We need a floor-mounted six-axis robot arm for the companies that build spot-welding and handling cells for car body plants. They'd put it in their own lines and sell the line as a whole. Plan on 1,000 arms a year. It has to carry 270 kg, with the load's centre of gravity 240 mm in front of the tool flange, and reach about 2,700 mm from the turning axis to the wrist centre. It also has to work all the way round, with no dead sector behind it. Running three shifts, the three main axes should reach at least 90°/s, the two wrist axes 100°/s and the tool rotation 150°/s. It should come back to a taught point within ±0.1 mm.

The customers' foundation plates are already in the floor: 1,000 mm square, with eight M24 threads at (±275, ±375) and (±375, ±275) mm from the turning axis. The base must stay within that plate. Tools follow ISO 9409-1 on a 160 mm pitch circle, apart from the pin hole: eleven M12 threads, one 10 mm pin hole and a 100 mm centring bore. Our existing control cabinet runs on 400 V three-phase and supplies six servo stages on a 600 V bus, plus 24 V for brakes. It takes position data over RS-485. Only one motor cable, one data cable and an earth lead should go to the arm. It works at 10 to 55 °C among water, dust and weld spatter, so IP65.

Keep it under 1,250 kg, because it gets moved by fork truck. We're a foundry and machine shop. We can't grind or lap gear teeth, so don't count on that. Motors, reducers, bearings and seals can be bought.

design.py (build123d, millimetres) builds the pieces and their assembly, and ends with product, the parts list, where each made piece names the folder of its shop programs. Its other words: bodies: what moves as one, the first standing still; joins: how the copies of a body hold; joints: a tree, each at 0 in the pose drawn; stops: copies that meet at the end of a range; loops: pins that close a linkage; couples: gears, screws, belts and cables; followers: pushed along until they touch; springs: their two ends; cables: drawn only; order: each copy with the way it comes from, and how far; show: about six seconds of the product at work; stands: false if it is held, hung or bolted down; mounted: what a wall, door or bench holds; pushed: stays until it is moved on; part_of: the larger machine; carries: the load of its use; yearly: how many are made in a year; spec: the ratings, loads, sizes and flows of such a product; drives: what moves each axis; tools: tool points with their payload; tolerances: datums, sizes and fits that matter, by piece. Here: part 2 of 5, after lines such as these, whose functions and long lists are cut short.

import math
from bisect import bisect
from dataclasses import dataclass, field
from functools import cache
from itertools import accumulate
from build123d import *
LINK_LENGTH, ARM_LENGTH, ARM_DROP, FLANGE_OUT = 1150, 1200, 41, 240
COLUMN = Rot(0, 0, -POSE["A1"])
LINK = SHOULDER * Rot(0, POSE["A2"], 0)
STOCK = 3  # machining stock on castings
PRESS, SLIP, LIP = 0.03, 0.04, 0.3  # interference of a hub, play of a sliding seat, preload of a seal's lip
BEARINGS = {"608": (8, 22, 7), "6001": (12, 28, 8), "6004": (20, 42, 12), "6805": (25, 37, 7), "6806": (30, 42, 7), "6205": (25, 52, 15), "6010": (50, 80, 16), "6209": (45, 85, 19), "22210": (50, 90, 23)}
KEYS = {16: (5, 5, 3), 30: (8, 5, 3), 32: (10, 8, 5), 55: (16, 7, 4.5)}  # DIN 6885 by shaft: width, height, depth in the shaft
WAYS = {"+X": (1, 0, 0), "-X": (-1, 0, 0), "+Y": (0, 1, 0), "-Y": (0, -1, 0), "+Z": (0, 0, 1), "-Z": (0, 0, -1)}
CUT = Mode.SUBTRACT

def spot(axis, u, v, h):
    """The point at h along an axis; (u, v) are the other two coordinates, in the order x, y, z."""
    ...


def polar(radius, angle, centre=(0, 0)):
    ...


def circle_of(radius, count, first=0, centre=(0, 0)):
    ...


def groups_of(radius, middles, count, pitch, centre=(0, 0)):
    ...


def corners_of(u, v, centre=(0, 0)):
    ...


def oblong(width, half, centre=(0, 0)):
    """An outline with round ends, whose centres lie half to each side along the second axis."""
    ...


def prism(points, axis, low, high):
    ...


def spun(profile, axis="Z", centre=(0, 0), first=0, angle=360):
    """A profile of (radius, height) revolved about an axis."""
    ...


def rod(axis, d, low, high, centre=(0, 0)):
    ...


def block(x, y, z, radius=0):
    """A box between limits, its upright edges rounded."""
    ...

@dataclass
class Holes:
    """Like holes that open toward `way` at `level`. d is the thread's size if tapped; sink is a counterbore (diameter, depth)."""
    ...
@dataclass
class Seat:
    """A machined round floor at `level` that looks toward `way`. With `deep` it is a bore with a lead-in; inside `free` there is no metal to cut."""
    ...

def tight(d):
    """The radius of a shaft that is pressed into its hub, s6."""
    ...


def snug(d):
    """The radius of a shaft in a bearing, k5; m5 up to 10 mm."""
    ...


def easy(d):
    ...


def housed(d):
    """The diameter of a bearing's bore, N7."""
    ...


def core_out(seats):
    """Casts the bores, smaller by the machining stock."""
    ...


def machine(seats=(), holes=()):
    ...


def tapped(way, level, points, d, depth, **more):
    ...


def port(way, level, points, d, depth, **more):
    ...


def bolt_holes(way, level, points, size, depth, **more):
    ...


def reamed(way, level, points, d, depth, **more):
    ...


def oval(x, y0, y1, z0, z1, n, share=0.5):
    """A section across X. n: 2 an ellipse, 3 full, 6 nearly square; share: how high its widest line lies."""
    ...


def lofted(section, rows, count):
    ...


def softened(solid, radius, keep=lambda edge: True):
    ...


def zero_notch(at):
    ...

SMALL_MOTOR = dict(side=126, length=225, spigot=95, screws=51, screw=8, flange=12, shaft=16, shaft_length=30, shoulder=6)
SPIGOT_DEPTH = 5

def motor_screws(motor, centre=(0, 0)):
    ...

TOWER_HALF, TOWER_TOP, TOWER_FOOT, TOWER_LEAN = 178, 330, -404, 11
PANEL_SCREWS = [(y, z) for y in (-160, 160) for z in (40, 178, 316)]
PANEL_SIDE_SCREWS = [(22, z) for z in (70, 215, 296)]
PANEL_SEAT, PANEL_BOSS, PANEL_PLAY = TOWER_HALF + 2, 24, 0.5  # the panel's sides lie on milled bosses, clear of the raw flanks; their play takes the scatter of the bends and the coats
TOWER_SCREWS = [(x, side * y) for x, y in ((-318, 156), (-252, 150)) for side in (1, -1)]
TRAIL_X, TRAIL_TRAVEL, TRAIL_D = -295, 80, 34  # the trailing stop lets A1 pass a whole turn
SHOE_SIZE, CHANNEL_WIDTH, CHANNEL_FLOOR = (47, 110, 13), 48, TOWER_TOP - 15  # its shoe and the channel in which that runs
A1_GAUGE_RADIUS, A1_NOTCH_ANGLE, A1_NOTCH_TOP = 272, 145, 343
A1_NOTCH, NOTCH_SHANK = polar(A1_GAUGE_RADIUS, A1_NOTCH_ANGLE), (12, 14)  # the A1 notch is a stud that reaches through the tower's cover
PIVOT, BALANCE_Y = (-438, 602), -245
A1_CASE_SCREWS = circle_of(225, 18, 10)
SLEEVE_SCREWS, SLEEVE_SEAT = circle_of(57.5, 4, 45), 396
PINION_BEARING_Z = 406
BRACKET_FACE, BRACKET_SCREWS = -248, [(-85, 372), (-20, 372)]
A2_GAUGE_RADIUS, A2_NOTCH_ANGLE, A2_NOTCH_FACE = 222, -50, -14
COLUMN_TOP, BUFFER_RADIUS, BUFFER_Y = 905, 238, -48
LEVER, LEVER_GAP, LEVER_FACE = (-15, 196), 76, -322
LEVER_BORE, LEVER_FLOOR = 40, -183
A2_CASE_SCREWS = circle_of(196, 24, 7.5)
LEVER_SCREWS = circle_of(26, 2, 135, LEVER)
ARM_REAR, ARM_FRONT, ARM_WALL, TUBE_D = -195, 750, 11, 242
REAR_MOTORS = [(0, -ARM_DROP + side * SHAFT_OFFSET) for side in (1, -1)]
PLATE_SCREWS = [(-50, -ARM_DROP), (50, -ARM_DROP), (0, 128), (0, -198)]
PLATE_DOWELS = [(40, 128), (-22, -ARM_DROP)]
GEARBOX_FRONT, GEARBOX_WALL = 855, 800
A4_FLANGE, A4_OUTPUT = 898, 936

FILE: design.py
NECK_REAR, NECK_SIDE, A5_FACE = A4_OUTPUT - ARM_LENGTH, -63, 58
NECK_SCREWS = groups_of(80, (30, 150, 270), 8, 12)
BEVEL_SEAT, CROSS_SEAT, BEVEL_WAY = 41, 76, 47  # the shoulders that set the A6 bevel gears, within 0.03 of the shafts' crossing, and the bore inside them
A5_GAUGE, A5_NOTCH_FACE = (-82, 0), -57
NECK_FLAT, NECK_FLAT_HALF, NECK_FLAT_SPAN = 51, 35, (-204, -48)  # two milled flats take the A5 buffers and make room for the swivel housing's hub and the rim of the A6 reducer
NECK_FLAT_CUTS = [[(NECK_FLAT_SPAN[0], side * (NECK_FLAT + 30)), *((x, side * NECK_FLAT, 12) for x in NECK_FLAT_SPAN), (NECK_FLAT_SPAN[1], side * (NECK_FLAT + 30))] for side in (1, -1)]
A5_OUTPUT_SCREWS = [polar(r, side * a) for side in (1, -1) for r, a in ((71, 15), (71, 31), (71, 47), (84, 76), (75, 88), (84, 100), (75, 112), (86, 123))]
NECK_SEATS = [
    Seat("-X", NECK_REAR, 210, free=84, name="seat on the A4 reducer"),
    Seat("-X", NECK_REAR + 6, 110, 6, free=84, name="pilot of the A4 reducer"),
    Seat("-X", -52, housed(85), 24, free=76, name="seat of the A5 shaft's bearing"),
    Seat("+Y", A5_FACE, 204, free=76, name="seat of the A5 reducer"),
    Seat("+Y", A5_FACE - 6, 100, 6, free=76, name="pilot of the A5 reducer"),
    Seat("-Y", NECK_SIDE, 90, free=40, name="side of the hub"),
    Seat("-Y", -BEVEL_SEAT, housed(52), -NECK_SIDE - BEVEL_SEAT, free=40, name="seat of the A6 bevel's bearing"),
    Seat("-Y", -32, BEVEL_WAY, BEVEL_SEAT - 32, free=40, name="way of the A6 bevel", lead=0),
    Seat("-X", -43, 79, 14, name="way of the A5 bevel", lead=0),
]
NECK_A4_HOLES = bolt_holes("+X", NECK_REAR + 24, NECK_SCREWS, 10, 24)
NECK_A5_HOLES = bolt_holes("-Y", 42, A5_OUTPUT_SCREWS, 8, A5_FACE - 42, sink=(14.5, 7), above=1)
NECK_NOTCH = zero_notch(Pos(spot("Y", *A5_GAUGE, A5_NOTCH_FACE)) * Rot(90, 0, 0))
NECK_HOLES = [NECK_A4_HOLES, NECK_A5_HOLES, NECK_NOTCH]


@cache
def neck_casting():
    rear = NECK_REAR
    with BuildPart() as neck:
        add(spun([(0, rear - STOCK), (100, rear - STOCK), (100, rear + 6), (94, rear + 24, 3), (64, rear + 24, 6), (55, -140, 300), (54, -20), (0, -20)], "X"))
        add(spun([(0, NECK_SIDE - STOCK), (40, NECK_SIDE - STOCK), (56, -48, 16), (56, 42, 8), (97, 42, 3), (97, A5_FACE + STOCK), (0, A5_FACE + STOCK)], "Y"))
        add([Solid.make_sphere(26).moved(Pos(-208, *polar(80, 180 + side * 22))) for side in (1, -1)], mode=CUT)
        add(softened(prism([(rear + 22, -40), (rear + 22, -68), (-195, -66), (-112, -53), (-112, -40)], "Z", -15, 15), 4))  # rib with the type plate
        add(rod("Y", 22, A5_NOTCH_FACE, -48, A5_GAUGE))
        add([spun([(0, rear - 10), (44, rear - 10), (44, -76), (39.5, -68), (39.5, -56), (36.5, -55), (36.5, -47), (43, -44), (43, -31), (36, -24), (0, -24)], "X"), spun([(0, -36), (30, -36), (41, -24), (41, 70), (0, 70)], "Y")], mode=CUT)
        core_out(NECK_SEATS)
    return neck.part


@cache
def make_wrist_neck():
    with BuildPart() as neck:
        add(neck_casting())
        add([prism(cut, "Y", -NECK_FLAT_HALF, NECK_FLAT_HALF) for cut in NECK_FLAT_CUTS], mode=CUT)
        machine(NECK_SEATS, NECK_HOLES)
    return neck.part


A5_RING, A5_CASE, A5_COVER = 238, 95, 125
A6_RING, A6_CASE, A6_FLANGE, A6_OUTPUT = 212, 155, 189, 208
CHEEK_INNER, CHEEK_FACE, CROSS_SHAFTS = -65, -112, [(0, 0), (112, 0)]
IDLER = (CROSS_SHAFTS[1][0] / 2, 0)
SPUR_FLOOR = -91  # the raw floor under the A6 spur gears
COVER_OUTLINE = [(-103, 0), (-88, 48), (-46, 74), (2, 81), (72, 71), (128, 57), (151, 42), (154, 0)]
COVER_SCREWS = [(x, side * z) for x, z in ((-79, 37), (-5, 67), (72, 57), (139, 33)) for side in (1, -1)]
COVER_DOWEL = (-44, 56)
A5_CASE_SCREWS = circle_of(109.5, 16, 11.25)
A6_CASE_SCREWS = groups_of(97, (45, 135, 225, 315), 5, 9)
SWIVEL_WEB = [(44, 63, 93, -107, 107, 6), (90, 62, 93, -94, 94, 4.5), (118, 50, 93, -86, 86, 3.2), (142, 10, 96, -84, 84, 2.3)]
# A buffer meets the neck's flat at 126 degrees, and gives 8.5 mm and takes some 150 J before metal meets at 130
A5_TOUCH, A5_SOLID, A5_BUFFER_RADIUS, A5_BUFFER_SIZE = 126, 130, 124, (40, 20)
A5_BUFFERS = [Rot(turn, 0, 0) * Rot(0, A5_TOUCH - 180, 0) * Pos(A5_BUFFER_RADIUS, 0, -NECK_FLAT - A5_BUFFER_SIZE[1]) for turn in (0, 180)]
A5_BUFFER_HOLES = [tapped("+Z", STOCK, [(0, 0)], 8, 12 + STOCK, sink=(46, STOCK), above=5, frame=at) for at in A5_BUFFERS]
SWIVEL_SEATS = [
    Seat("+Y", A5_CASE, 246, free=190, name="seat of the A5 reducer"),
    Seat("+Y", 58, 200, A5_CASE - 58, free=198, name="bore of the A5 reducer"),
    Seat("+X", A6_CASE, 220, free=50, name="seat of the A6 reducer"),
    Seat("+X", A6_CASE - 6, 110, 6, free=50, name="pilot of the A6 reducer"),
    Seat("-Y", CHEEK_FACE, 290, centre=(28, 0), name="seat of the gear cover"),
    Seat("-Y", -BEVEL_SEAT, housed(52), -SPUR_FLOOR - BEVEL_SEAT, free=40, centre=CROSS_SHAFTS[1], name="seat of two bearings"),
    Seat("-Y", CHEEK_INNER + 1, BEVEL_WAY, CHEEK_INNER + 1 - SPUR_FLOOR, free=40, name="seat of a seal"),
    Seat("-Y", -26, BEVEL_WAY, BEVEL_SEAT - 26, free=40, centre=CROSS_SHAFTS[1], name="way of the bevel gear", lead=0),
]
SWIVEL_HOLES = [
    tapped("+Y", A5_CASE, A5_CASE_SCREWS, 8, 18),
    tapped("+X", A6_CASE, A6_CASE_SCREWS, 8, 13),
    tapped("-Y", CHEEK_FACE, COVER_SCREWS, 6, 15),
    reamed("-Y", CHEEK_FACE, [COVER_DOWEL], 8, 14),
    reamed("-Y", SPUR_FLOOR, [IDLER], 12, 18),
    Holes("-Y", CHEEK_FACE, [A5_GAUGE], 7, CHEEK_INNER - CHEEK_FACE, through=True),  # way of the A5 zeroing pin
    *A5_BUFFER_HOLES,
]


def egg(y, inset=0):
    """The outline of the A6 gear cover, drawn in by inset."""
    middle, long, high = 25, 128, 81
    half = [Vector(middle + (x - middle) * (1 - inset / long), y, z * (1 - inset / high)) for x, z in COVER_OUTLINE]
    return Wire([Edge.make_spline(half + [Vector(p.X, y, -p.Z) for p in half[-2:0:-1]], periodic=True, parameters=[0, *accumulate(EGG_STEPS + EGG_STEPS[::-1])])])


EGG_STEPS = [math.dist(a, b) for a, b in zip(COVER_OUTLINE, COVER_OUTLINE[1:])]


@cache
def swivel_casting():
    ring, front = A5_RING / 2, A6_RING / 2
    neck_room = rod("X", 122, 60, 260).moved(Rot(0, A5_SOLID - 180, 0)) & block((-100, 160), (-70, 70), (STOCK, 160)).moved(A5_BUFFERS[0])
    with BuildPart() as swivel:
        add(spun([(0, 106), (58, 106, 20), (front - 1, 138, 14), (front - 1, A6_CASE + STOCK), (0, A6_CASE + STOCK)], "X"))
        add(lofted(oval, SWIVEL_WEB, 8))
        add([rod("Y", 200, 30, 62), neck_room, neck_room.moved(Rot(180, 0, 0))], mode=CUT)  # room for the neck at both ends of A5
        add(spun([(0, 60), (ring, 60, 7), (ring, A5_CASE + STOCK), (0, A5_CASE + STOCK)], "Y"))
        add(Solid.make_loft([egg(y, inset) for y, inset in ((CHEEK_INNER, 12), (-71, 5), (-80, 1), (-96, 0), (CHEEK_FACE - STOCK, 0))]))
        add(spun([(0, -70), (34, -70), (34, 36, 22), (0, 36)], "Y", CROSS_SHAFTS[1]))
        add([spun([(0, -28), (26.5, -28), (26.5, 27, 14), (0, 27)], "Y", CROSS_SHAFTS[1]), rod("X", 54, 116, 170)], mode=CUT)
        add(prism([(-34, -34, 33), (146, -34, 33), (146, 34, 33), (-34, 34, 33)], "Y", -130, SPUR_FLOOR), mode=CUT)  # room of the A6 spur gears
        add([rod("Y", 194, 56, 100), rod("Y", BEVEL_WAY - 2 * STOCK, -100, -60), rod("Y", BEVEL_WAY - 2 * STOCK, -100, -20, CROSS_SHAFTS[1])], mode=CUT)
        core_out(SWIVEL_SEATS)
    return swivel.part


@cache
def make_swivel_housing():
    with BuildPart() as swivel:
        add(swivel_casting())
        machine(SWIVEL_SEATS, SWIVEL_HOLES)
    return swivel.part


GEAR_COVER_SEATS = [  # a dowel and the second cross shaft's bearing locate the cover; both bearings take the bevel gears' thrust
    Seat("+Y", CHEEK_FACE, 290, centre=(28, 0), name="joint face"),
    *[Seat("+Y", CHEEK_FACE - 7, 22, 7, centre=c, name="seat of a bearing") for c in CROSS_SHAFTS],
    *[Seat("+Y", CHEEK_FACE - 9, 17, 9, centre=c, name="relief of an inner ring") for c in CROSS_SHAFTS],
]
GEAR_COVER_SCREW_HOLES = bolt_holes("-Y", -140, COVER_SCREWS, 6, 28, sink=(17, 14))
GEAR_COVER_OIL_HOLE = port("-Y", -144, [(-24, 0)], 18, 14, through=True, sink=(25, 3), above=2)
GEAR_COVER_GAUGE_HOLE = port("-Y", -140, [A5_GAUGE], 12, 28, through=True, sink=(28, 15), above=4)
GEAR_COVER_DOWEL_HOLE = reamed("+Y", CHEEK_FACE, [COVER_DOWEL], 8, 12)
GEAR_COVER_HOLES = [GEAR_COVER_DOWEL_HOLE, GEAR_COVER_SCREW_HOLES, GEAR_COVER_OIL_HOLE, GEAR_COVER_GAUGE_HOLE]


@cache
def gear_cover_casting():
    with BuildPart() as cover:
        add(Solid.make_loft([egg(y, inset) for y, inset in ((CHEEK_FACE + STOCK, 0), (-120, 0.6), (-129, 3.5), (-135, 11), (-140, 25), (-143, 42), (-144.4, 60), (-144.8, 76))]))
        add(Solid.make_loft([egg(y, inset) for y, inset in ((-105, 30), (-120, 32), (-127, 37), (-130, 46))]) - rod("Y", 44, -135, -100, A5_GAUGE), mode=CUT)  # a boss walls off the zeroing cartridge
        add([rod("Y", d, -133, CHEEK_FACE + STOCK, centre) for d, centre in ((29, CROSS_SHAFTS[0]), (32, CROSS_SHAFTS[1]), (14, IDLER))])  # the middle boss keeps the idler's pin in
    return cover.part


@cache
def make_gear_cover():
    with BuildPart() as cover:
        add(gear_cover_casting())
        machine(GEAR_COVER_SEATS, GEAR_COVER_HOLES)
    return cover.part


A5_COVER_SEATS = [Seat("-Y", A5_COVER, 246, free=180, name="joint face")]
A5_COVER_SCREW_HOLES = bolt_holes("+Y", 142, A5_CASE_SCREWS, 8, 142 - A5_COVER, sink=(14.5, 2), above=15)
A5_COVER_OIL_HOLE = port("+Y", 166, [(0, 0)], 18, 14, through=True, sink=(25, 3), above=1)
A5_COVER_HOLES = [A5_COVER_SCREW_HOLES, A5_COVER_OIL_HOLE]


@cache
def a5_cover_casting():
    ring = A5_RING / 2
    with BuildPart() as cover:
        add(spun([(0, 152), (30, 152), (92, 146, 10), (96, A5_COVER - STOCK), (ring, A5_COVER - STOCK), (ring - 1, 152, 10), (50, 166, 200), (0, 166)], "Y"))
        add([prism([(100.5, -8.5, 8), (130, -10), (130, 10), (100.5, 8.5, 8)], "Y", 142, 170).moved(Rot(0, -math.degrees(math.atan2(z, x)), 0)) for x, z in A5_CASE_SCREWS], mode=CUT)
    return cover.part


@cache
def make_a5_cover():
    with BuildPart() as cover:
        add(a5_cover_casting())
        machine(A5_COVER_SEATS, A5_COVER_HOLES)
    return cover.part


# ================================================================ stops
A1_SKIRT, LUG_UNDERSIDE, LUG_HALF = 262, 246, 36
LUG_SCREWS = [A1_CASE_SCREWS[k] for k in (0, 1, 16, 17)]
STOP_LUG_SEAT = Seat("+Z", A1_SKIRT, 488, free=420, name="seat on the A1 reducer")
STOP_LUG_HOLES = [bolt_holes("-Z", LUG_UNDERSIDE, LUG_SCREWS, 16, A1_SKIRT - LUG_UNDERSIDE)]


@cache
def stop_lug_casting():
    with BuildPart() as lug:
        add(spun([(210.5, LUG_UNDERSIDE), (253, LUG_UNDERSIDE, 5), (253, 274, 4), (244, 274), (244, A1_SKIRT + STOCK), (210.5, A1_SKIRT + STOCK)], first=-LUG_HALF, angle=2 * LUG_HALF))
        add(softened(prism([(247, 248), (275, 248), (292, 238, 18), (326, 242, 20), (326, 290, 20), (292, 292, 18), (275, 272), (247, 272)], "Y", -22, 22), 5))
        add(softened(prism([(245, -45), (288, -19), (288, 19), (245, 45)], "Z", LUG_UNDERSIDE + 1, 273), 3))  # flared root, which outlasts the trailing stop's pin
    return lug.part


@cache
def make_stop_lug():
    with BuildPart() as lug:
        add(stop_lug_casting())
        machine([STOP_LUG_SEAT], STOP_LUG_HOLES)
    return lug.part


A2_CASE_FACE, BRACKET_ENDS = -28, (-97, -5)
STOP_BRACKET_SCREWS = [p for p in A2_CASE_SCREWS if p[0] > 0 > p[1]]
A2_BUFFERS = [Rot(0, -BRACKET_ENDS[0], 0) * Pos(BUFFER_RADIUS, BUFFER_Y, 0) * Rot(180, 0, 0), Rot(0, -BRACKET_ENDS[1], 0) * Pos(BUFFER_RADIUS, BUFFER_Y, 0)]
STOP_BRACKET_SEAT = Seat("-Y", A2_CASE_FACE, 426, free=362, name="seat on the A2 reducer")
STOP_BRACKET_SCREW_HOLES = bolt_holes("+Y", A2_CASE_FACE + 10, STOP_BRACKET_SCREWS, 12, 10)
# A dowel and a diamond pin, both hardened, in the reducer's case hold the bracket and its zero notch in place
BRACKET_DOWEL_ANGLES, BRACKET_DOWEL_D, BRACKET_DOWEL_DEPTH = (-75, -15), 16, 20
BRACKET_DOWELS = [polar(197, angle) for angle in BRACKET_DOWEL_ANGLES]
STOP_BRACKET_DOWEL_HOLES = reamed("+Y", A2_NOTCH_FACE, BRACKET_DOWELS, BRACKET_DOWEL_D, A2_NOTCH_FACE - A2_CASE_FACE, through=True)
STOP_BRACKET_HOLES = [STOP_BRACKET_SCREW_HOLES, STOP_BRACKET_DOWEL_HOLES, *[tapped("+Z", 0, [(0, 0)], 10, 14, frame=at) for at in A2_BUFFERS],
                      zero_notch(Pos(spot("Y", *polar(A2_GAUGE_RADIUS, A2_NOTCH_ANGLE), A2_NOTCH_FACE)) * Rot(-90, 0, 0))]


@cache
def stop_bracket_casting():
    first, last = BRACKET_ENDS
    with BuildPart() as bracket:
        add(spun([(213.5, -76, 3), (238, -62, 14), (238, A2_NOTCH_FACE, 10), (213.5, A2_NOTCH_FACE, 2)], "Y", first=first + 2, angle=last - first - 4))
        add(spun([(182, A2_CASE_FACE - STOCK), (220, A2_CASE_FACE - STOCK), (220, A2_CASE_FACE + 10), (182, A2_CASE_FACE + 10, 3)], "Y", first=-88, angle=84))
        add([spun([(182, A2_CASE_FACE), (220, A2_CASE_FACE), (220, A2_NOTCH_FACE), (182, A2_NOTCH_FACE, 3)], "Y", first=angle - 3.5, angle=7) for angle in BRACKET_DOWEL_ANGLES])  # pads of the dowels
        add([spun([(0, 0), (24, 0, 3), (24, -18, 60), (9, -56, 7), (0, -56)]).moved(at) for at in A2_BUFFERS])
    return bracket.part


@cache
def make_stop_bracket():
    with BuildPart() as bracket:
        add(stop_bracket_casting())
        machine([STOP_BRACKET_SEAT], STOP_BRACKET_HOLES)
    return bracket.part


# ================================================================ gears and shafts
@dataclass
class Turned:
    """A round piece along Z. outside runs upward and bore downward, as (radius, z); a third number below zero chamfers that corner."""
    outside: list
    bore: list = field(default_factory=list)

    def solid(self):
        return spun(self.outside + (self.bore or [(0, self.outside[-1][1]), (0, self.outside[0][1])]))


def grooved(r, floor, first, last):
    """A stretch of a profile at the radius r with a groove or a rib in it."""
    return [(r, first), (floor, first), (floor, last), (r, last)]


def turned(blank, holes=(), seats=()):
    with BuildPart() as piece:
        add(blank.solid())
        machine(seats, holes)
    return piece.part


@dataclass
class Teeth:
    module: float
    count: int
    low: float
    high: float
    backlash: float = 0.06

    @property
    def tip(self):
        return self.module * (self.count / 2 + 1)

    def solid(self):
        """The toothed rim's outline, solid to the axis, with a tooth on +X."""
        pitch = self.module * self.count / 2
        root, base = pitch - 1.25 * self.module, pitch * math.cos(math.radians(20))
        start = max(base, root + 0.35 * self.module)
        half = lambda r: flank_angle(r, pitch, self.module, self.backlash)
        foot = half(start) + math.degrees(0.2 * self.module / root)
        edges = []
        for k in range(self.count):
            at = lambda r, a: Vector(*polar(r, 360 * k / self.count + a), self.low)
            flank = lambda side: [at(r, side * half(r)) for r in (start, (start + self.tip) / 2, self.tip)]
            up, down = flank(-1), flank(1)
            edges += [Edge.make_line(at(root, -foot), up[0]), Edge.make_three_point_arc(*up), Edge.make_line(up[2], down[2]), Edge.make_three_point_arc(*down[::-1]),
                      Edge.make_line(down[0], at(root, foot)), Edge.make_line(at(root, foot), at(root, 360 / self.count - foot))]
        return Solid.extrude(Face(Wire(edges)), (0, 0, self.high - self.low))


def flank_angle(r, pitch, module, backlash):
    """Half a tooth's thickness at the radius r, in degrees: an involute of 20 degrees."""
    involute = lambda a: math.tan(a) - a
    base = pitch * math.cos(math.radians(20))
    return math.degrees((math.pi * module / 2 - backlash) / 2 / pitch + involute(math.radians(20)) - involute(math.acos(min(base / r, 1))))


def hob(teeth):
    add(rod("Z", 2 * teeth.tip + 4, teeth.low, teeth.high) - teeth.solid(), mode=CUT)


def spline(low, high):
    return Teeth(0.8, 17, low, high, 0.03)


SPLINE_TIP, SPLINE_BORE, SPLINE_NECK = spline(0, 0).tip, 6.45, 5.6


def spline_outline():
    """The section of the broach that cuts this spline in a hub, with a gap on +X."""
    teeth = spline(0, 0)
    pitch = teeth.module * teeth.count / 2
    flank = [(r, flank_angle(r, pitch, teeth.module, -0.06)) for r in (SPLINE_BORE - 0.05, pitch, pitch + 0.4, SPLINE_TIP + 0.15)]
    return [polar(r, 360 * k / teeth.count + side * a) for k in range(teeth.count) for side in (-1, 1) for r, a in flank[::-side]]


def keyway_top(d):
    return d / 2 + KEYS[d][1] - KEYS[d][2] + 0.2


def keyway(d, low, high):
    """The room of a key in a hub, on +X."""
    return block((0, keyway_top(d)), (-KEYS[d][0] / 2 - 0.02, KEYS[d][0] / 2 + 0.02), (low, high))


def key(d, low, high, out=0):
    """A DIN 6885 A key as it sits in a shaft, on +X; with out, the seat that is milled for it."""
    width, height, depth = KEYS[d]
    return prism([(y, z, width / 2) for y, z in ((-width / 2, low), (width / 2, low), (width / 2, high), (-width / 2, high))], "X", d / 2 - depth, d / 2 - depth + height + out)


# The A1 mesh has 0.4 of backlash, 0.2 arc minutes at the axis, which lasts until the centres close by 0.55.
# At worst they close by 0.51: the two pilots in H7 bores 0.2, the column's set-ups 0.05, and from the quench run-out 0.1 and growth 0.16.
A1_BACKLASH = 0.2  # of each gear
CENTRE_TEETH, A1_PINION_TEETH = Teeth(2.5, 108, 0, 24, A1_BACKLASH), Teeth(2.5, 20, 0, 28, A1_BACKLASH)
CENTRE_GEAR_Z, A1_PINION_Z = 356, 354
PINION_SHOULDER = PINION_BEARING_Z - A1_PINION_Z
CENTRE_GEAR = Turned([(CENTRE_TEETH.tip, 0, -0.5), (CENTRE_TEETH.tip, CENTRE_TEETH.high, -0.5)], [(75, CENTRE_TEETH.high, -1), (75, 0, -1)])
CENTRE_GEAR_SCREWS = circle_of(85, 6)
CENTRE_GEAR_HOLES = bolt_holes("+Z", CENTRE_TEETH.high, CENTRE_GEAR_SCREWS, 8, CENTRE_TEETH.high, sink=(14.5, 9))
A1_PINION = Turned([(A1_PINION_TEETH.tip, 0, -0.5), (A1_PINION_TEETH.tip, 28, -0.5), (21, 28), (21, 48), (27, 48), (27, PINION_SHOULDER), (snug(50), PINION_SHOULDER), (snug(50), 70), (24, 72), (24, 130, -1)], [(16, 130, -1), (16, 78), (4.5, 78), (4.5, 0)])
A1_PINION_KEYWAY = (32, 86, 130)
A1_PINION_HOLE = Holes("-Z", 0, [(0, 0)], 9, 78, through=True, sink=(14.5, 13))  # the screw's head lies inside the pinion, which runs 8 over the reducer's output


@cache
def make_centre_gear():
    with BuildPart() as gear:
        add(CENTRE_GEAR.solid())
        hob(CENTRE_TEETH)
        machine(holes=[CENTRE_GEAR_HOLES])
    return gear.part

def geared(blank, *teeth, keyways=(), keyseats=(), splined=None, holes=()):
    """Turns a blank, hobs it, broaches its keyways and its spline, and mills its keyseats."""
    with BuildPart() as piece:
        add(blank.solid())
        for row in teeth:
            hob(row)
        if splined:
            add(prism(spline_outline(), "Z", *splined), mode=CUT)
        machine(holes=holes)
        for way in keyways:
            add(keyway(*way), mode=CUT)
        for seat in keyseats:
            add(key(*seat, out=2), mode=CUT)
    return piece.part


@cache
def make_a1_pinion():
    return geared(A1_PINION, A1_PINION_TEETH, keyways=[A1_PINION_KEYWAY], holes=[A1_PINION_HOLE])


WRIST_GEAR_TEETH = Teeth(2, 64, 0, 18)
A4_GEAR_X, A5_GEAR_X, PINION_TAIL = 831, 806, 720
A4_PINION_TEETH, A5_PINION_TEETH = (Teeth(2, 20, x - PINION_TAIL - 2, x - PINION_TAIL + 20) for x in (A4_GEAR_X, A5_GEAR_X))
PINION_SPLINE, PINION_SHANK = spline(0, 15), 28
PINION_BEARINGS = (ARM_FRONT + 9, GEARBOX_WALL - BEARINGS["6004"][2])
CIRCLIP_THICK, CIRCLIP_GROOVE = 1.2, (19, 1.3)  # DIN 471 20 x 1.2 behind the rear bearing holds a pinion against the push of its spline; the groove's diameter and width
A4_GEAR_BORE, A5_GEAR_BORE = 55, 29.985  # both keyed, 0.03 tight, and slid on warm
A5_BEARING_X = 856  # clear of the A4 gear's grip


def wrist_gear(bore):
    return Turned([(WRIST_GEAR_TEETH.tip, 0, -0.5), (WRIST_GEAR_TEETH.tip, 18, -0.5)], [(bore / 2, 18, -0.8), (bore / 2, 0, -0.8)])


def wrist_pinion(teeth):
    shoulder, clip = GEARBOX_WALL - PINION_TAIL, PINION_BEARINGS[0] - PINION_TAIL
    groove = grooved(snug(20), CIRCLIP_GROOVE[0] / 2, clip - CIRCLIP_GROOVE[1], clip)
    return Turned([(SPLINE_TIP, 0, -1), (SPLINE_TIP, PINION_SPLINE.high), (SPLINE_NECK, PINION_SPLINE.high), (SPLINE_NECK, PINION_SHANK), (snug(20), PINION_SHANK, -0.5), *groove, (snug(20), shoulder),
                   (12.5, shoulder), (12.5, teeth.low), (teeth.tip, teeth.low, -0.5), (teeth.tip, teeth.high, -0.5)])


@cache
def make_a4_gear():
    return geared(wrist_gear(A4_GEAR_BORE), WRIST_GEAR_TEETH, keyways=[(55, 0, 18)])


@cache
def make_a5_gear():
    return geared(wrist_gear(A5_GEAR_BORE), WRIST_GEAR_TEETH, keyways=[(30, 0, 18)])


@cache
def make_a4_pinion():
    return geared(wrist_pinion(A4_PINION_TEETH), A4_PINION_TEETH, PINION_SPLINE)


@cache
def make_a5_pinion():
    return geared(wrist_pinion(A5_PINION_TEETH), A5_PINION_TEETH, PINION_SPLINE)


PLATE_THICK = 18
# A connecting shaft is a thin tube between two hubs, so that it would whirl only at 6,300 rpm; the motors reach 4,500.
# It is welded in a jig that holds both splines in line and sets its length, then straightened and balanced. The greased splines let it tilt by 4 mrad, and it floats between two shoulders that turn with it.
END_FLOAT, CONNECTING_D, CONNECTING_WALL = 0.6, 34, 2
CONNECTING_START, CONNECTING_END = ARM_REAR - PLATE_THICK + SMALL_MOTOR["shoulder"] + END_FLOAT, PINION_TAIL + PINION_SHANK - END_FLOAT
HUB_SPLINE, HUB_SHOULDER, HUB_LENGTH, HUB_SPIGOT = 28, 38, 54, CONNECTING_D / 2 - CONNECTING_WALL - 0.1
CONNECTING_LENGTH = CONNECTING_END - CONNECTING_START - 2 * HUB_SHOULDER
SHAFT_HUB = Turned([(14, 0, -0.5), (14, HUB_SHOULDER - 6), (CONNECTING_D / 2, HUB_SHOULDER - 6), (CONNECTING_D / 2, HUB_SHOULDER, -1), (HUB_SPIGOT, HUB_SHOULDER), (HUB_SPIGOT, HUB_LENGTH, -1)],
                   [(8, HUB_LENGTH, -0.5), (8, HUB_SPLINE), (SPLINE_BORE, HUB_SPLINE), (SPLINE_BORE, 0, -1.6)])


@cache
def make_shaft_hub():
    return geared(SHAFT_HUB, splined=(0, HUB_SPLINE))


@cache
def make_shaft_tube():
    with BuildPart() as tube:
        add(rod("Z", CONNECTING_D, 0, CONNECTING_LENGTH))
        add(rod("Z", CONNECTING_D - 2 * CONNECTING_WALL, 0, CONNECTING_LENGTH), mode=CUT)
    return tube.part


A5_SHAFT_LENGTH, A5_SHAFT_BORE = ARM_LENGTH - 57 - A5_GEAR_X, 19
A5_SHAFT_KEYS = [(30, 1, 17), (30, A5_SHAFT_LENGTH - 26.5, A5_SHAFT_LENGTH - 1.5)]
A6_SHAFT_X, COUPLING_X, COUPLING_LENGTH, COUPLING_SPLINE = 781, 757, 47, 23.5
A6_SHAFT_LENGTH = ARM_LENGTH - 20 - A6_SHAFT_X
A6_SHAFT_KEYS = [(16, 2, 22), (16, A6_SHAFT_LENGTH - 28, A6_SHAFT_LENGTH - 8)]
COUPLING = Turned([(13.5, 0, -0.5), (13.5, COUPLING_LENGTH, -0.5)], [(8, COUPLING_LENGTH, -0.8), (8, COUPLING_SPLINE), (SPLINE_BORE, COUPLING_SPLINE), (SPLINE_BORE, 0, -1.8)])


def seated(d, length, first, last):
    """The outside of a shaft that is 1 mm thicker between the seats at its ends, each given as (radius, length)."""
    (r, a), (q, b) = first, last
    return [(r, 0, -0.6), (r, a), (d / 2 + 0.5, a), (d / 2 + 0.5, length - b), (q, length - b), (q, length, -0.6)]


A5_SHAFT = Turned(seated(30, A5_SHAFT_LENGTH, (snug(30), A5_BEARING_X + BEARINGS["6806"][2] - A5_GEAR_X), (easy(30), 27.3)), [(A5_SHAFT_BORE / 2, A5_SHAFT_LENGTH), (A5_SHAFT_BORE / 2, 0)])
# The bevel gear grips only the A6 shaft's last 19 mm, so that its hub isn't swollen inside the bearing
A6_SHAFT = Turned([*seated(16, A6_SHAFT_LENGTH, (tight(16), COUPLING_X + COUPLING_LENGTH - A6_SHAFT_X), (8, 36))[:-1], (8, A6_SHAFT_LENGTH - 19), (tight(16), A6_SHAFT_LENGTH - 19), (tight(16), A6_SHAFT_LENGTH, -0.6)])


@cache
def make_a5_shaft():
    return geared(A5_SHAFT, keyseats=A5_SHAFT_KEYS)


@cache
def make_a6_shaft():
    return geared(A6_SHAFT, keyseats=A6_SHAFT_KEYS)


@cache
def make_coupling_sleeve():
    return geared(COUPLING, keyways=[(16, 0, COUPLING_LENGTH)], splined=(0, COUPLING_SPLINE))


def bush(bore, outside, length):
    return Turned([(outside / 2, 0, -0.5), (outside / 2, length, -0.5)], [(bore / 2, length, -0.5), (bore / 2, 0, -0.5)])


GEAR_SPACER = bush(30.1, 35, A5_BEARING_X - A5_GEAR_X - WRIST_GEAR_TEETH.high)
BEARING_SPACER = bush(46, 51.8, CROSS_SEAT - BEVEL_SEAT - BEARINGS["6205"][2])


@cache
def make_gear_spacer():
    """The A5 gear's shoulder, from the inner ring of its bearing."""
    return turned(GEAR_SPACER)


@cache
def make_bearing_spacer():
    """Lies between the outer rings of the second cross shaft's bearings."""
    return turned(BEARING_SPACER)


SPACER_D, SPACER_WALL, SPACER_START = 84, 3, NECK_REAR + 5
SPACER_LENGTH = NECK_SEATS[2].level - BEARINGS["6209"][2] - SPACER_START - 0.05


@cache
def make_neck_spacer():
    """Holds the A5 bevel gear's bearing in its seat, from the A4 reducer; its length is ground to suit."""
    return turned(Turned([(SPACER_D / 2, 0), (SPACER_D / 2, SPACER_LENGTH)], [(SPACER_D / 2 - SPACER_WALL, SPACER_LENGTH), (SPACER_D / 2 - SPACER_WALL, 0)]))


CROSS_TEETH, IDLER_TEETH = Teeth(2, 28, 94, 110), Teeth(2, 28, 0, 16)
CROSS_SHAFT = Turned([(easy(16), 20, -1), (easy(16), 56), (snug(25), 56, -1), (snug(25), 91), (16, 91), (16, 94), (CROSS_TEETH.tip, 94, -0.5), (CROSS_TEETH.tip, 110, -0.5),
                      (5.5, 110), (5.5, -CHEEK_FACE), (snug(8), -CHEEK_FACE), (snug(8), 7 - CHEEK_FACE, -0.5)])
CROSS_KEY = (16, 28, 48)
IDLER_RIB, IDLER_RIB_BORE = (7, 9), 25  # a rib between the outer rings keeps the idler on its bearings; a shim as thick lies between the inner rings
IDLER_BEARINGS = (IDLER_RIB[0] - BEARINGS["6001"][2], IDLER_RIB[1])
IDLER_GEAR = Turned([(IDLER_TEETH.tip, 0, -0.5), (IDLER_TEETH.tip, 16, -0.5)], [(housed(28) / 2, 16, -0.5), *grooved(housed(28) / 2, IDLER_RIB_BORE / 2, *IDLER_RIB[::-1]), (housed(28) / 2, 0, -0.5)])


@cache
def make_cross_shaft():
    return geared(CROSS_SHAFT, CROSS_TEETH, keyseats=[CROSS_KEY])


@cache
def make_idler_gear():
    return geared(IDLER_GEAR, IDLER_TEETH)


@dataclass
class Mitre:
    """A straight bevel gear for shafts at right angles, 1:1. The apex of its cone is the origin."""
    module: float
    count: int
    blank: Turned
    keyway: tuple

    def gap(self):
        """One flank of a tooth gap, from the root outward, as it cuts the plane z = 1; the gap lies about +X."""
        cone = self.module * self.count / math.sqrt(2)
        points = []
        for out in (-1.15, -0.9, -0.5, 0, 0.5, 1.0):
            r = cone + out * self.module
            turn = 180 / self.count - flank_angle(r, cone, self.module, 0.15) * math.sqrt(2)
            points.append(polar((cone + out * self.module) / (cone - out * self.module), turn * (0.72 if out < -1 else 1)))
        return points

    def solid(self):
        flank, r = self.gap(), self.module * self.count / 2
        outline = [(x, -y) for x, y in flank[::-1]] + flank
        gap = Solid.make_loft([Wire.make_polygon([(x * z, y * z, z) for x, y in outline]) for z in (0.55 * r, 1.16 * r)], ruled=True)
        with BuildPart() as gear:
            add(self.blank.solid())
            add([gap.moved(Rot(0, 0, 360 * (k + 0.5) / self.count)) for k in range(self.count)], mode=CUT)
            add(keyway(*self.keyway), mode=CUT)
        return gear.part


SMALL_BEVEL = Mitre(3, 15, Turned([(17.8, 15), (23.2, 19.6), (23.2, 21.8), (19.5, 25.5), (15.5, 25.5), (15.5, BEVEL_SEAT), (snug(25), BEVEL_SEAT), (snug(25), 56, -0.5)], [(8, 56, -0.8), (8, 18.5), (13.8, 18.5), (17.3, 15)]), (16, 14, 56))
LARGE_BEVEL = Mitre(4, 18, Turned([(30.5, 26.5), (38.5, 33.5), (32, 40), (27, 40), (27, 52), (snug(45), 52), (snug(45), 84, -0.5)], [(15, 84, -0.8), (15, 48), (housed(37) / 2, 48), (housed(37) / 2, 31.5), (25, 31.5), (30, 26.5)]), (30, 48, 84))


@cache
def make_small_bevel_gear():
    return SMALL_BEVEL.solid()


@cache
def make_large_bevel_gear():
    return LARGE_BEVEL.solid()


# ================================================================ tool flange, motor plate and cable sleeve
FLANGE_THICK = FLANGE_OUT - A6_OUTPUT
TOOL_FLANGE = Turned([(100, 0, -1), (100, 13), (96, 13), (96, 19), (100, 19), (100, FLANGE_THICK, -1.5)], [(50, FLANGE_THICK, -1), (50, FLANGE_THICK - 8), (35, FLANGE_THICK - 8), (35, 6), (45, 6), (45, 0, -0.8)])
TOOL_CIRCLE = circle_of(80, 12)
FLANGE_SCREWS, FLANGE_DOWEL = circle_of(63, 12, 15), [(63, 0)]
FLANGE_SCREW_HOLES = bolt_holes("+Z", FLANGE_THICK, FLANGE_SCREWS, 10, FLANGE_THICK, sink=(17.5, 11))
TOOL_FLANGE_HOLES = [FLANGE_SCREW_HOLES, tapped("+Z", FLANGE_THICK, TOOL_CIRCLE[1:], 12, 19), reamed("+Z", FLANGE_THICK, TOOL_CIRCLE[:1], 10, 12), reamed("+Z", FLANGE_THICK, FLANGE_DOWEL, 8, FLANGE_THICK, through=True)]


@cache
def make_tool_flange():
    return turned(TOOL_FLANGE, TOOL_FLANGE_HOLES)


PLATE_OUTLINE = [(-77, -213, 36), (74, -213, 36), (74, 149, 36), (-77, 149, 36)]
PLATE_SEATS = [Seat("+Z", PLATE_THICK - SPIGOT_DEPTH, SMALL_MOTOR["spigot"], SPIGOT_DEPTH, centre=c, name="pilot of a motor") for c in REAR_MOTORS]
PLATE_SCREW_HOLES = bolt_holes("+Z", PLATE_THICK, PLATE_SCREWS, 8, PLATE_THICK, sink=(14.5, 9))
PLATE_HOLES = [Holes("+Z", PLATE_THICK, REAR_MOTORS, 36, PLATE_THICK, through=True), PLATE_SCREW_HOLES, tapped("+Z", PLATE_THICK, [p for c in REAR_MOTORS for p in motor_screws(SMALL_MOTOR, c)], 8, PLATE_THICK, through=True),
               reamed("+Z", PLATE_THICK, [(-y, z) for y, z in PLATE_DOWELS], 8, PLATE_THICK, through=True)]


@cache
def make_motor_plate():
    with BuildPart() as plate:
        add(prism(PLATE_OUTLINE, "Z", 0, PLATE_THICK))
        machine(PLATE_SEATS, PLATE_HOLES)
    return plate.part


SLEEVE_LENGTH, SLEEVE_COLLAR, SLEEVE_SPIGOT, SLEEVE_PLAY = 114, 6, 22, 0.12  # it is screwed under the column's floor, in the pilot of which it runs true to its seal
SLEEVE = Turned([(50, -SLEEVE_LENGTH, -1), (50, -SLEEVE_COLLAR), (65, -SLEEVE_COLLAR, -1), (65, 0), (50 - SLEEVE_PLAY / 2, 0), (50 - SLEEVE_PLAY / 2, SLEEVE_SPIGOT, -0.8)], [(45, SLEEVE_SPIGOT, -3), (45, -SLEEVE_LENGTH, -2)])
SLEEVE_HOLES = bolt_holes("-Z", -SLEEVE_COLLAR, SLEEVE_SCREWS, 5, SLEEVE_COLLAR)


@cache
def make_cable_sleeve():
    return turned(SLEEVE, [SLEEVE_HOLES])


# ================================================================ counterbalance
LEVER_PIN = (LINK * Pos(LEVER[0], BALANCE_Y, LEVER[1])).position
REAR_PIN = (COLUMN * Pos(PIVOT[0], BALANCE_Y, PIVOT[1])).position
BALANCE_LENGTH = (LEVER_PIN - REAR_PIN).length
BALANCE = Pos(REAR_PIN) * Rot(0, -math.degrees(math.asin((LEVER_PIN - REAR_PIN).Z / BALANCE_LENGTH)), 0)
BARREL_D, BARREL_BORE, ROD_D = 60, 50, 28
# Nitrogen, as a real gas at 20 C: precharged to 170 bar, it stands at 191 with the link arm upright (1.35 l) and at 252 with it level (1.07 l): 34 kN, which take 6,600 Nm off the A2 drive.
# A full stroke at speed takes it to 305 bar; at 55 C it rests at 296 with the link arm level.
BALANCE_BAR, RELIEF_BAR = 355, 400  # the most, after a full stroke at speed and at 55 C; the accumulators' rating, at which the rupture disc opens
EYE_D, EYE_WIDTH, EYE_FLAT, BARREL_SOCKET = 110, 66, 58, 3
EYE_COLLAR_D, EYE_COLLAR_START = 80, 47  # the land of the barrel's 7 mm fillet weld; it starts clear of the way of the pivot's bearing and cap
MANIFOLD_SOCKET, BARREL_SPIGOT, GLAND_BORE = 6, 59.8, 52  # the piston's seal passes the galleries without touching
SEAL_LEAD = 1.2  # of the 30 degree lead-ins over which the seals slide
MANIFOLD_REAR, MANIFOLD_FRONT, GALLERY, ACCUMULATOR_OFFSET = 366, 412, 382, 108
BARREL_START = EYE_FLAT - BARREL_SOCKET
BARREL_LENGTH = MANIFOLD_REAR + MANIFOLD_SOCKET - BARREL_START
SEAL_RUN = SEAL_LEAD / math.tan(math.radians(30))
ROD_LENGTH, PISTON_LENGTH, PISTON_SOCKET, ROD_EYE_REACH = 410, 40, 14, 62
ROD_START = BALANCE_LENGTH - ROD_EYE_REACH - ROD_LENGTH
PISTON_START = ROD_START + PISTON_SOCKET - PISTON_LENGTH
GROOVE = 2.4  # the depth of a groove for a cord of 3

EYE_OUTLINE = [(EYE_FLAT, -36, 3), (EYE_FLAT, 36, 3), (30, EYE_D / 2, 40), (-EYE_D / 2, EYE_D / 2, EYE_D / 2), (-EYE_D / 2, -EYE_D / 2, EYE_D / 2), (30, -EYE_D / 2, 40)]
EYE_SEATS = [
    Seat("+Z", -11.5, 90 - 2 * PRESS, EYE_WIDTH / 2 + 11.5, name="seat of the bearing"),
    Seat("-Z", -11, 80, EYE_WIDTH / 2 - 11, name="way of the spacer"),
    Seat("+X", BARREL_START, BARREL_D + 0.2, BARREL_SOCKET, name="socket of the barrel"),
]


@cache
def make_cylinder_eye():
    with BuildPart() as eye:
        add(prism(EYE_OUTLINE, "Z", -EYE_WIDTH / 2, EYE_WIDTH / 2))
        add(rod("X", EYE_COLLAR_D, EYE_COLLAR_START, EYE_FLAT))
        machine(EYE_SEATS)
    return eye.part


BLEED_HOLE = tapped("+X", BARREL_D / 2, [(0, 26)], 10, 8, through=True, fine=1)


@cache
def make_cylinder_barrel():
    with BuildPart() as barrel:
        add([rod("Z", BARREL_D, 0, BARREL_LENGTH - MANIFOLD_SOCKET - 1), rod("Z", BARREL_SPIGOT - SLIP, 0, BARREL_LENGTH)])
        add(spun([(0, 0), (BARREL_BORE / 2, 0), (BARREL_BORE / 2, BARREL_LENGTH - SEAL_RUN), (BARREL_BORE / 2 + SEAL_LEAD, BARREL_LENGTH), (0, BARREL_LENGTH)]), mode=CUT)
        machine(holes=[BLEED_HOLE])
    return barrel.part


MANIFOLD_THICK, MANIFOLD_HALF, MANIFOLD_ARM, MANIFOLD_WIDE = MANIFOLD_FRONT - MANIFOLD_REAR, 136, 22, 45
MANIFOLD_OUTLINE = [(s * x, s * y, r) for s in (1, -1) for x, y, r in (
    (MANIFOLD_HALF, -MANIFOLD_ARM, 4), (MANIFOLD_HALF, MANIFOLD_ARM, 4), (58, MANIFOLD_ARM, 14), (32, MANIFOLD_WIDE, 10), (-32, MANIFOLD_WIDE, 10), (-58, MANIFOLD_ARM, 14))]
GALLERY_Z = GALLERY - MANIFOLD_REAR
GLAND_SCREWS = circle_of(34, 4, 45)
MANIFOLD_SEATS = [Seat("+Z", -1, GLAND_BORE, MANIFOLD_THICK + 1, name="bore of the gland"), Seat("-Z", MANIFOLD_SOCKET, BARREL_SPIGOT, MANIFOLD_SOCKET, name="socket of the barrel")]
ACCUMULATOR_PORTS = port("-Z", 0, [(s * ACCUMULATOR_OFFSET, 0) for s in (1, -1)], 18, 15)
END_PORTS = [port(way, s * MANIFOLD_HALF, [(0, GALLERY_Z)], 18, 14) for way, s in (("+X", 1), ("-X", -1))]
GAUGE_PORT = port("+Y", MANIFOLD_ARM, [(82, GALLERY_Z)], 12, 15)
TEST_PORT = port("+Y", MANIFOLD_WIDE, [(0, GALLERY_Z)], 12, 18)
MANIFOLD_HOLES = [
    *[Holes(way, s * MANIFOLD_HALF, [(0, GALLERY_Z)], 13, MANIFOLD_HALF - 20) for way, s in (("+X", 1), ("-X", -1))],  # oil galleries
    ACCUMULATOR_PORTS, *END_PORTS, GAUGE_PORT, TEST_PORT,
    tapped("+Z", MANIFOLD_THICK, GLAND_SCREWS, 8, 18),
]


@cache
def make_manifold():
    with BuildPart() as manifold:
        add(prism(MANIFOLD_OUTLINE, "Z", 0, MANIFOLD_THICK))
        machine(MANIFOLD_SEATS, MANIFOLD_HOLES)
    return manifold.part


# Grooves as the radius of their floor and their two ends, to ISO 7425 on the piston, ISO 5597 for the rod seal and ISO 6195 for the wiper
BORE_SEAL, GUIDE_RING, PISTON_O_RING = (19.5, 20, 24.2), (23.45, 5, 14.7), (ROD_D / 2 + GROOVE, 36, 32)
ROD_SEAL, WIPER, GLAND_O_RING = (18, -10, -16.3), (18, 11, 7), (GLAND_BORE / 2 - GROOVE, -10, -6)
GLAND_COLLAR, GLAND_RADIUS, IN_BORE, ON_ROD, PISTON_RADIUS = 14, 42, easy(GLAND_BORE), (ROD_D + 2 * SLIP) / 2, BARREL_BORE / 2 - 0.15
GLAND = Turned([(IN_BORE, -22, -1), *grooved(IN_BORE, *GLAND_O_RING), (IN_BORE, 0), (GLAND_RADIUS, 0), (GLAND_RADIUS, GLAND_COLLAR, -1)],
               [(ON_ROD, GLAND_COLLAR, -1), *grooved(ON_ROD, *WIPER), *grooved(ON_ROD, *ROD_SEAL), (ON_ROD, -22, -1)])  # the bronze guides the rod
GLAND_HOLES = bolt_holes("+Z", GLAND_COLLAR, GLAND_SCREWS, 8, GLAND_COLLAR)
PISTON = Turned([(PISTON_RADIUS, 0, -1), *grooved(PISTON_RADIUS, *GUIDE_RING), *grooved(PISTON_RADIUS, *BORE_SEAL), (PISTON_RADIUS, PISTON_LENGTH, -1)],
                [(ON_ROD, PISTON_LENGTH, -1), *grooved(ON_ROD, *PISTON_O_RING), (ON_ROD, PISTON_LENGTH - PISTON_SOCKET), (8.75, PISTON_LENGTH - PISTON_SOCKET), (8.75, 0, -0.5)])
ROD_HOLES = [tapped("-Z", 0, [(0, 0)], 16, 30), tapped("+Z", ROD_LENGTH, [(0, 0)], 20, 30, fine=1.5)]


@cache
def make_gland():
    return turned(GLAND, [GLAND_HOLES])


@cache
def make_piston():
    return turned(PISTON)


@cache
def make_piston_rod():
    with BuildPart() as piston_rod:
        add(spun([(0, 0), (ROD_D / 2 - SEAL_LEAD, 0), (ROD_D / 2, SEAL_RUN), (ROD_D / 2, ROD_LENGTH - SEAL_RUN), (ROD_D / 2 - SEAL_LEAD, ROD_LENGTH), (0, ROD_LENGTH)]))
        machine(holes=ROD_HOLES)
    return piston_rod.part


PIVOT_PIN = Turned([(tight(50), -122, -1.5), (tight(50), -42), (snug(50), -42), (snug(50), 32, -1)])
PIVOT_SCREWS = [(14, 0), (-14, 0)]
PIVOT_PIN_HOLES = tapped("+Z", 32, PIVOT_SCREWS, 10, 21)
PIVOT_CAP = Turned([(30, 11.5, -0.5), (30, 34), (42, 34), (42, 39, -0.8)])
PIVOT_CAP_SOCKET = Seat("-Z", 32.5, 50.2, 21, name="socket of the pin")
PIVOT_CAP_HOLES = bolt_holes("+Z", 39, PIVOT_SCREWS, 10, 6.5)
PIVOT_SPACER = Turned([(30, -45, -0.5), (30, -11.5, -0.5)], [(25.1, -11.5, -0.5), (25.1, -45, -0.5)])
# Two spacers reach through the fork's cheeks to the ball, one from the floor of the bore and one from the pin's collar, so the cast gap locates nothing
ROD_EYE_BORE, ROD_EYE_BALL = 35, 25  # GE 35
LEVER_SPACER_LENGTH = LEVER_FLOOR - BALANCE_Y - ROD_EYE_BALL / 2
LEVER_COLLAR = BALANCE_Y - LEVER_FACE - ROD_EYE_BALL / 2 - LEVER_SPACER_LENGTH - 0.3
LEVER_PIN_BLANK = Turned([(easy(ROD_EYE_BORE), LEVER_FACE - LEVER_FLOOR + 1, -1.5), (easy(ROD_EYE_BORE), -LEVER_COLLAR), (easy(LEVER_BORE), -LEVER_COLLAR, -0.5), (easy(LEVER_BORE), 0), (32, 0), (32, 6, -0.8)])
LEVER_PIN_HOLES = [bolt_holes("+Z", 6, [(u - LEVER[0], v - LEVER[1]) for u, v in LEVER_SCREWS], 6, 6), tapped("+Z", 6, [(0, 0)], 8, 12)]  # the middle one takes a puller
LEVER_SPACER = bush(ROD_EYE_BORE, LEVER_BORE - SLIP, LEVER_SPACER_LENGTH)


@cache
def make_pivot_pin():
    return turned(PIVOT_PIN, [PIVOT_PIN_HOLES])


@cache
def make_pivot_cap():
    return turned(PIVOT_CAP, [PIVOT_CAP_HOLES], [PIVOT_CAP_SOCKET])


@cache
def make_pivot_spacer():
    return turned(PIVOT_SPACER)


@cache
def make_lever_pin():
    return turned(LEVER_PIN_BLANK, LEVER_PIN_HOLES)


@cache
def make_lever_spacer():
    return turned(LEVER_SPACER)


# ================================================================ sheet metal, and the converter board in its box
PANEL_THICK, SOCKET_FLANGE = 4, 6
PANEL_HALF, PANEL_SPAN, PANEL_SIDE = PANEL_SEAT + PANEL_PLAY - PANEL_THICK, (36, 332), 38  # its flat front, and how far its two sides reach round the tower
PANEL_OUTLINE = [(-PANEL_HALF, 24, 6), (PANEL_HALF, 24, 6), (PANEL_HALF, PANEL_SPAN[1]), (-PANEL_HALF, PANEL_SPAN[1])]
PANEL_SIDE_HOLES = [bolt_holes(way, side * (PANEL_HALF + 2 * PANEL_THICK), [(v, -x) for x, v in PANEL_SIDE_SCREWS], 6, PANEL_THICK) for way, side in (("+X", 1), ("-X", -1))]
POWER_SOCKET, DATA_SOCKET, EARTH_STUD = (-112, 119), (-45, 150), (-45, 75)
POWER_CUTOUT, DATA_CUTOUT = (18, 56), (11, 11)  # bulkhead housings of size 24 B and 3 A
SOCKET_HOLES = {"power": tapped("+Z", PANEL_THICK, corners_of(16, 65, POWER_SOCKET), 4, PANEL_THICK, through=True), "data": tapped("+Z", PANEL_THICK, circle_of(15, 2, 0, DATA_SOCKET), 3, PANEL_THICK, through=True)}
SPARE_PORTS = [(u, v) for u in (-70, 70, 120) for v in (240, 290)] + [(u, 80) for u in (10, 62, 114)] + [(u, 150) for u in (30, 72, 114)]
PANEL_SCREW_HOLES = bolt_holes("+Z", PANEL_THICK, PANEL_SCREWS, 6, PANEL_THICK)
PANEL_HOLES = [PANEL_SCREW_HOLES, Holes("+Z", PANEL_THICK, SPARE_PORTS, 28, PANEL_THICK, through=True), tapped("+Z", PANEL_THICK, [EARTH_STUD], 8, PANEL_THICK, through=True), *SOCKET_HOLES.values()]
PANEL_CUTOUTS = [[(u, v, 2) for u, v in corners_of(*size, centre)] for size, centre in ((POWER_CUTOUT, POWER_SOCKET), (DATA_CUTOUT, DATA_SOCKET))]


def flat_plate(outline, thick, holes):
    with BuildPart() as plate:
        add(prism(outline, "Z", 0, thick))
        machine(holes=holes)
    return plate.part


@cache
def make_connector_panel():
    side = bend(PANEL_THICK, PANEL_THICK, PANEL_SPAN, PANEL_SIDE).moved(Plane((PANEL_HALF, 0, PANEL_THICK), x_dir=WAYS["+Y"], z_dir=WAYS["-Z"]).location)
    with BuildPart() as panel:
        add(prism(PANEL_OUTLINE, "Z", 0, PANEL_THICK))
        add([side, side.mirror(Plane.YZ)])
        add([prism(cutout, "Z", 0, PANEL_THICK) for cutout in PANEL_CUTOUTS], mode=CUT)
        machine(holes=PANEL_HOLES + PANEL_SIDE_HOLES)
    return panel.part


TOWER_COVER_THICK = 5
TOWER_COVER = [(-338, -176, 8), (-186, -176, 3), (-254, -92, 240), (-254, 92, 240), (-186, 176, 3), (-338, 176, 8)]
TOWER_COVER_HOLES = bolt_holes("+Z", TOWER_COVER_THICK, TOWER_SCREWS, 8, TOWER_COVER_THICK)
TOWER_NOTCH_HOLE = Holes("+Z", TOWER_COVER_THICK, [A1_NOTCH], 21, TOWER_COVER_THICK, through=True)


@cache
def make_tower_cover():
    return flat_plate(TOWER_COVER, TOWER_COVER_THICK, [TOWER_COVER_HOLES, TOWER_NOTCH_HOLE])


NOTCH_STUD = Turned([(tight(NOTCH_SHANK[0]), -NOTCH_SHANK[1], -1), (tight(NOTCH_SHANK[0]), 0), (8, 0), (8, A1_NOTCH_TOP - TOWER_TOP, -1)])
NOTCH_STUD_HOLE = zero_notch(Pos(0, 0, A1_NOTCH_TOP - TOWER_TOP))


@cache
def make_notch_stud():
    return turned(NOTCH_STUD, [NOTCH_STUD_HOLE])


# The pin hangs by its head in a shoe that bears over 90 mm, 60 above the lug's push: it would lock only from a friction of 0.75. In a crash it bends before the lug breaks
TRAIL_HEAD, TRAIL_SLEEVE = (40, 4), (50, 240, 284)  # the sleeve's diameter and the heights of its ends
TRAILING_STOP = Turned([(TRAIL_D / 2, -138, -2), (TRAIL_D / 2, 0), (TRAIL_HEAD[0] / 2, 0), (TRAIL_HEAD[0] / 2, TRAIL_HEAD[1], -0.5)])
SHOE_OUTLINE = oblong(SHOE_SIZE[0], (SHOE_SIZE[1] - SHOE_SIZE[0]) / 2)
SHOE_SEATS = [Seat("+Z", SHOE_SIZE[2] - TRAIL_HEAD[1], TRAIL_HEAD[0] + 0.5, TRAIL_HEAD[1], name="seat of the head"), Seat("+Z", -0.5, TRAIL_D - 0.08, SHOE_SIZE[2] - TRAIL_HEAD[1] + 0.5, name="bore of the pin", lead=0)]


@cache
def make_trailing_stop():
    return turned(TRAILING_STOP)


@cache
def make_stop_shoe():
    with BuildPart() as shoe:
        add(prism(SHOE_OUTLINE, "Z", 0, SHOE_SIZE[2]))
        machine(SHOE_SEATS)
    return shoe.part


def bend(thick, radius, length, leg):
    """A bend that starts at the origin of a flat that lies on z = 0, and its upright leg beyond y = radius; length runs along X."""
    section = [(0, 0), (radius + thick, 0, radius + thick), (radius + thick, leg), (radius, leg), (radius, thick, radius), (0, thick)]
    return prism(section, "X", *length)


BRACKET_THICK, BRACKET_RADIUS, BRACKET_TOP, BRACKET_LEG, BRACKET_SPAN = 5, 5, 400, 46, (0, 104)  # the shelf lies 6 under the manifold with the A2 buffer squeezed
BRACKET = COLUMN * Pos(0, BRACKET_FACE - BRACKET_THICK - BRACKET_RADIUS, BRACKET_TOP) * Rot(0, 180, 0)
BRACKET_SHELF = [(0, 0), (0, -22, 10), (96, -124, 10), (142, -124, 8), (142, -48, 8), (104, -40, 10), (104, 0)]
BRACKET_HOLDER = (120, -100)
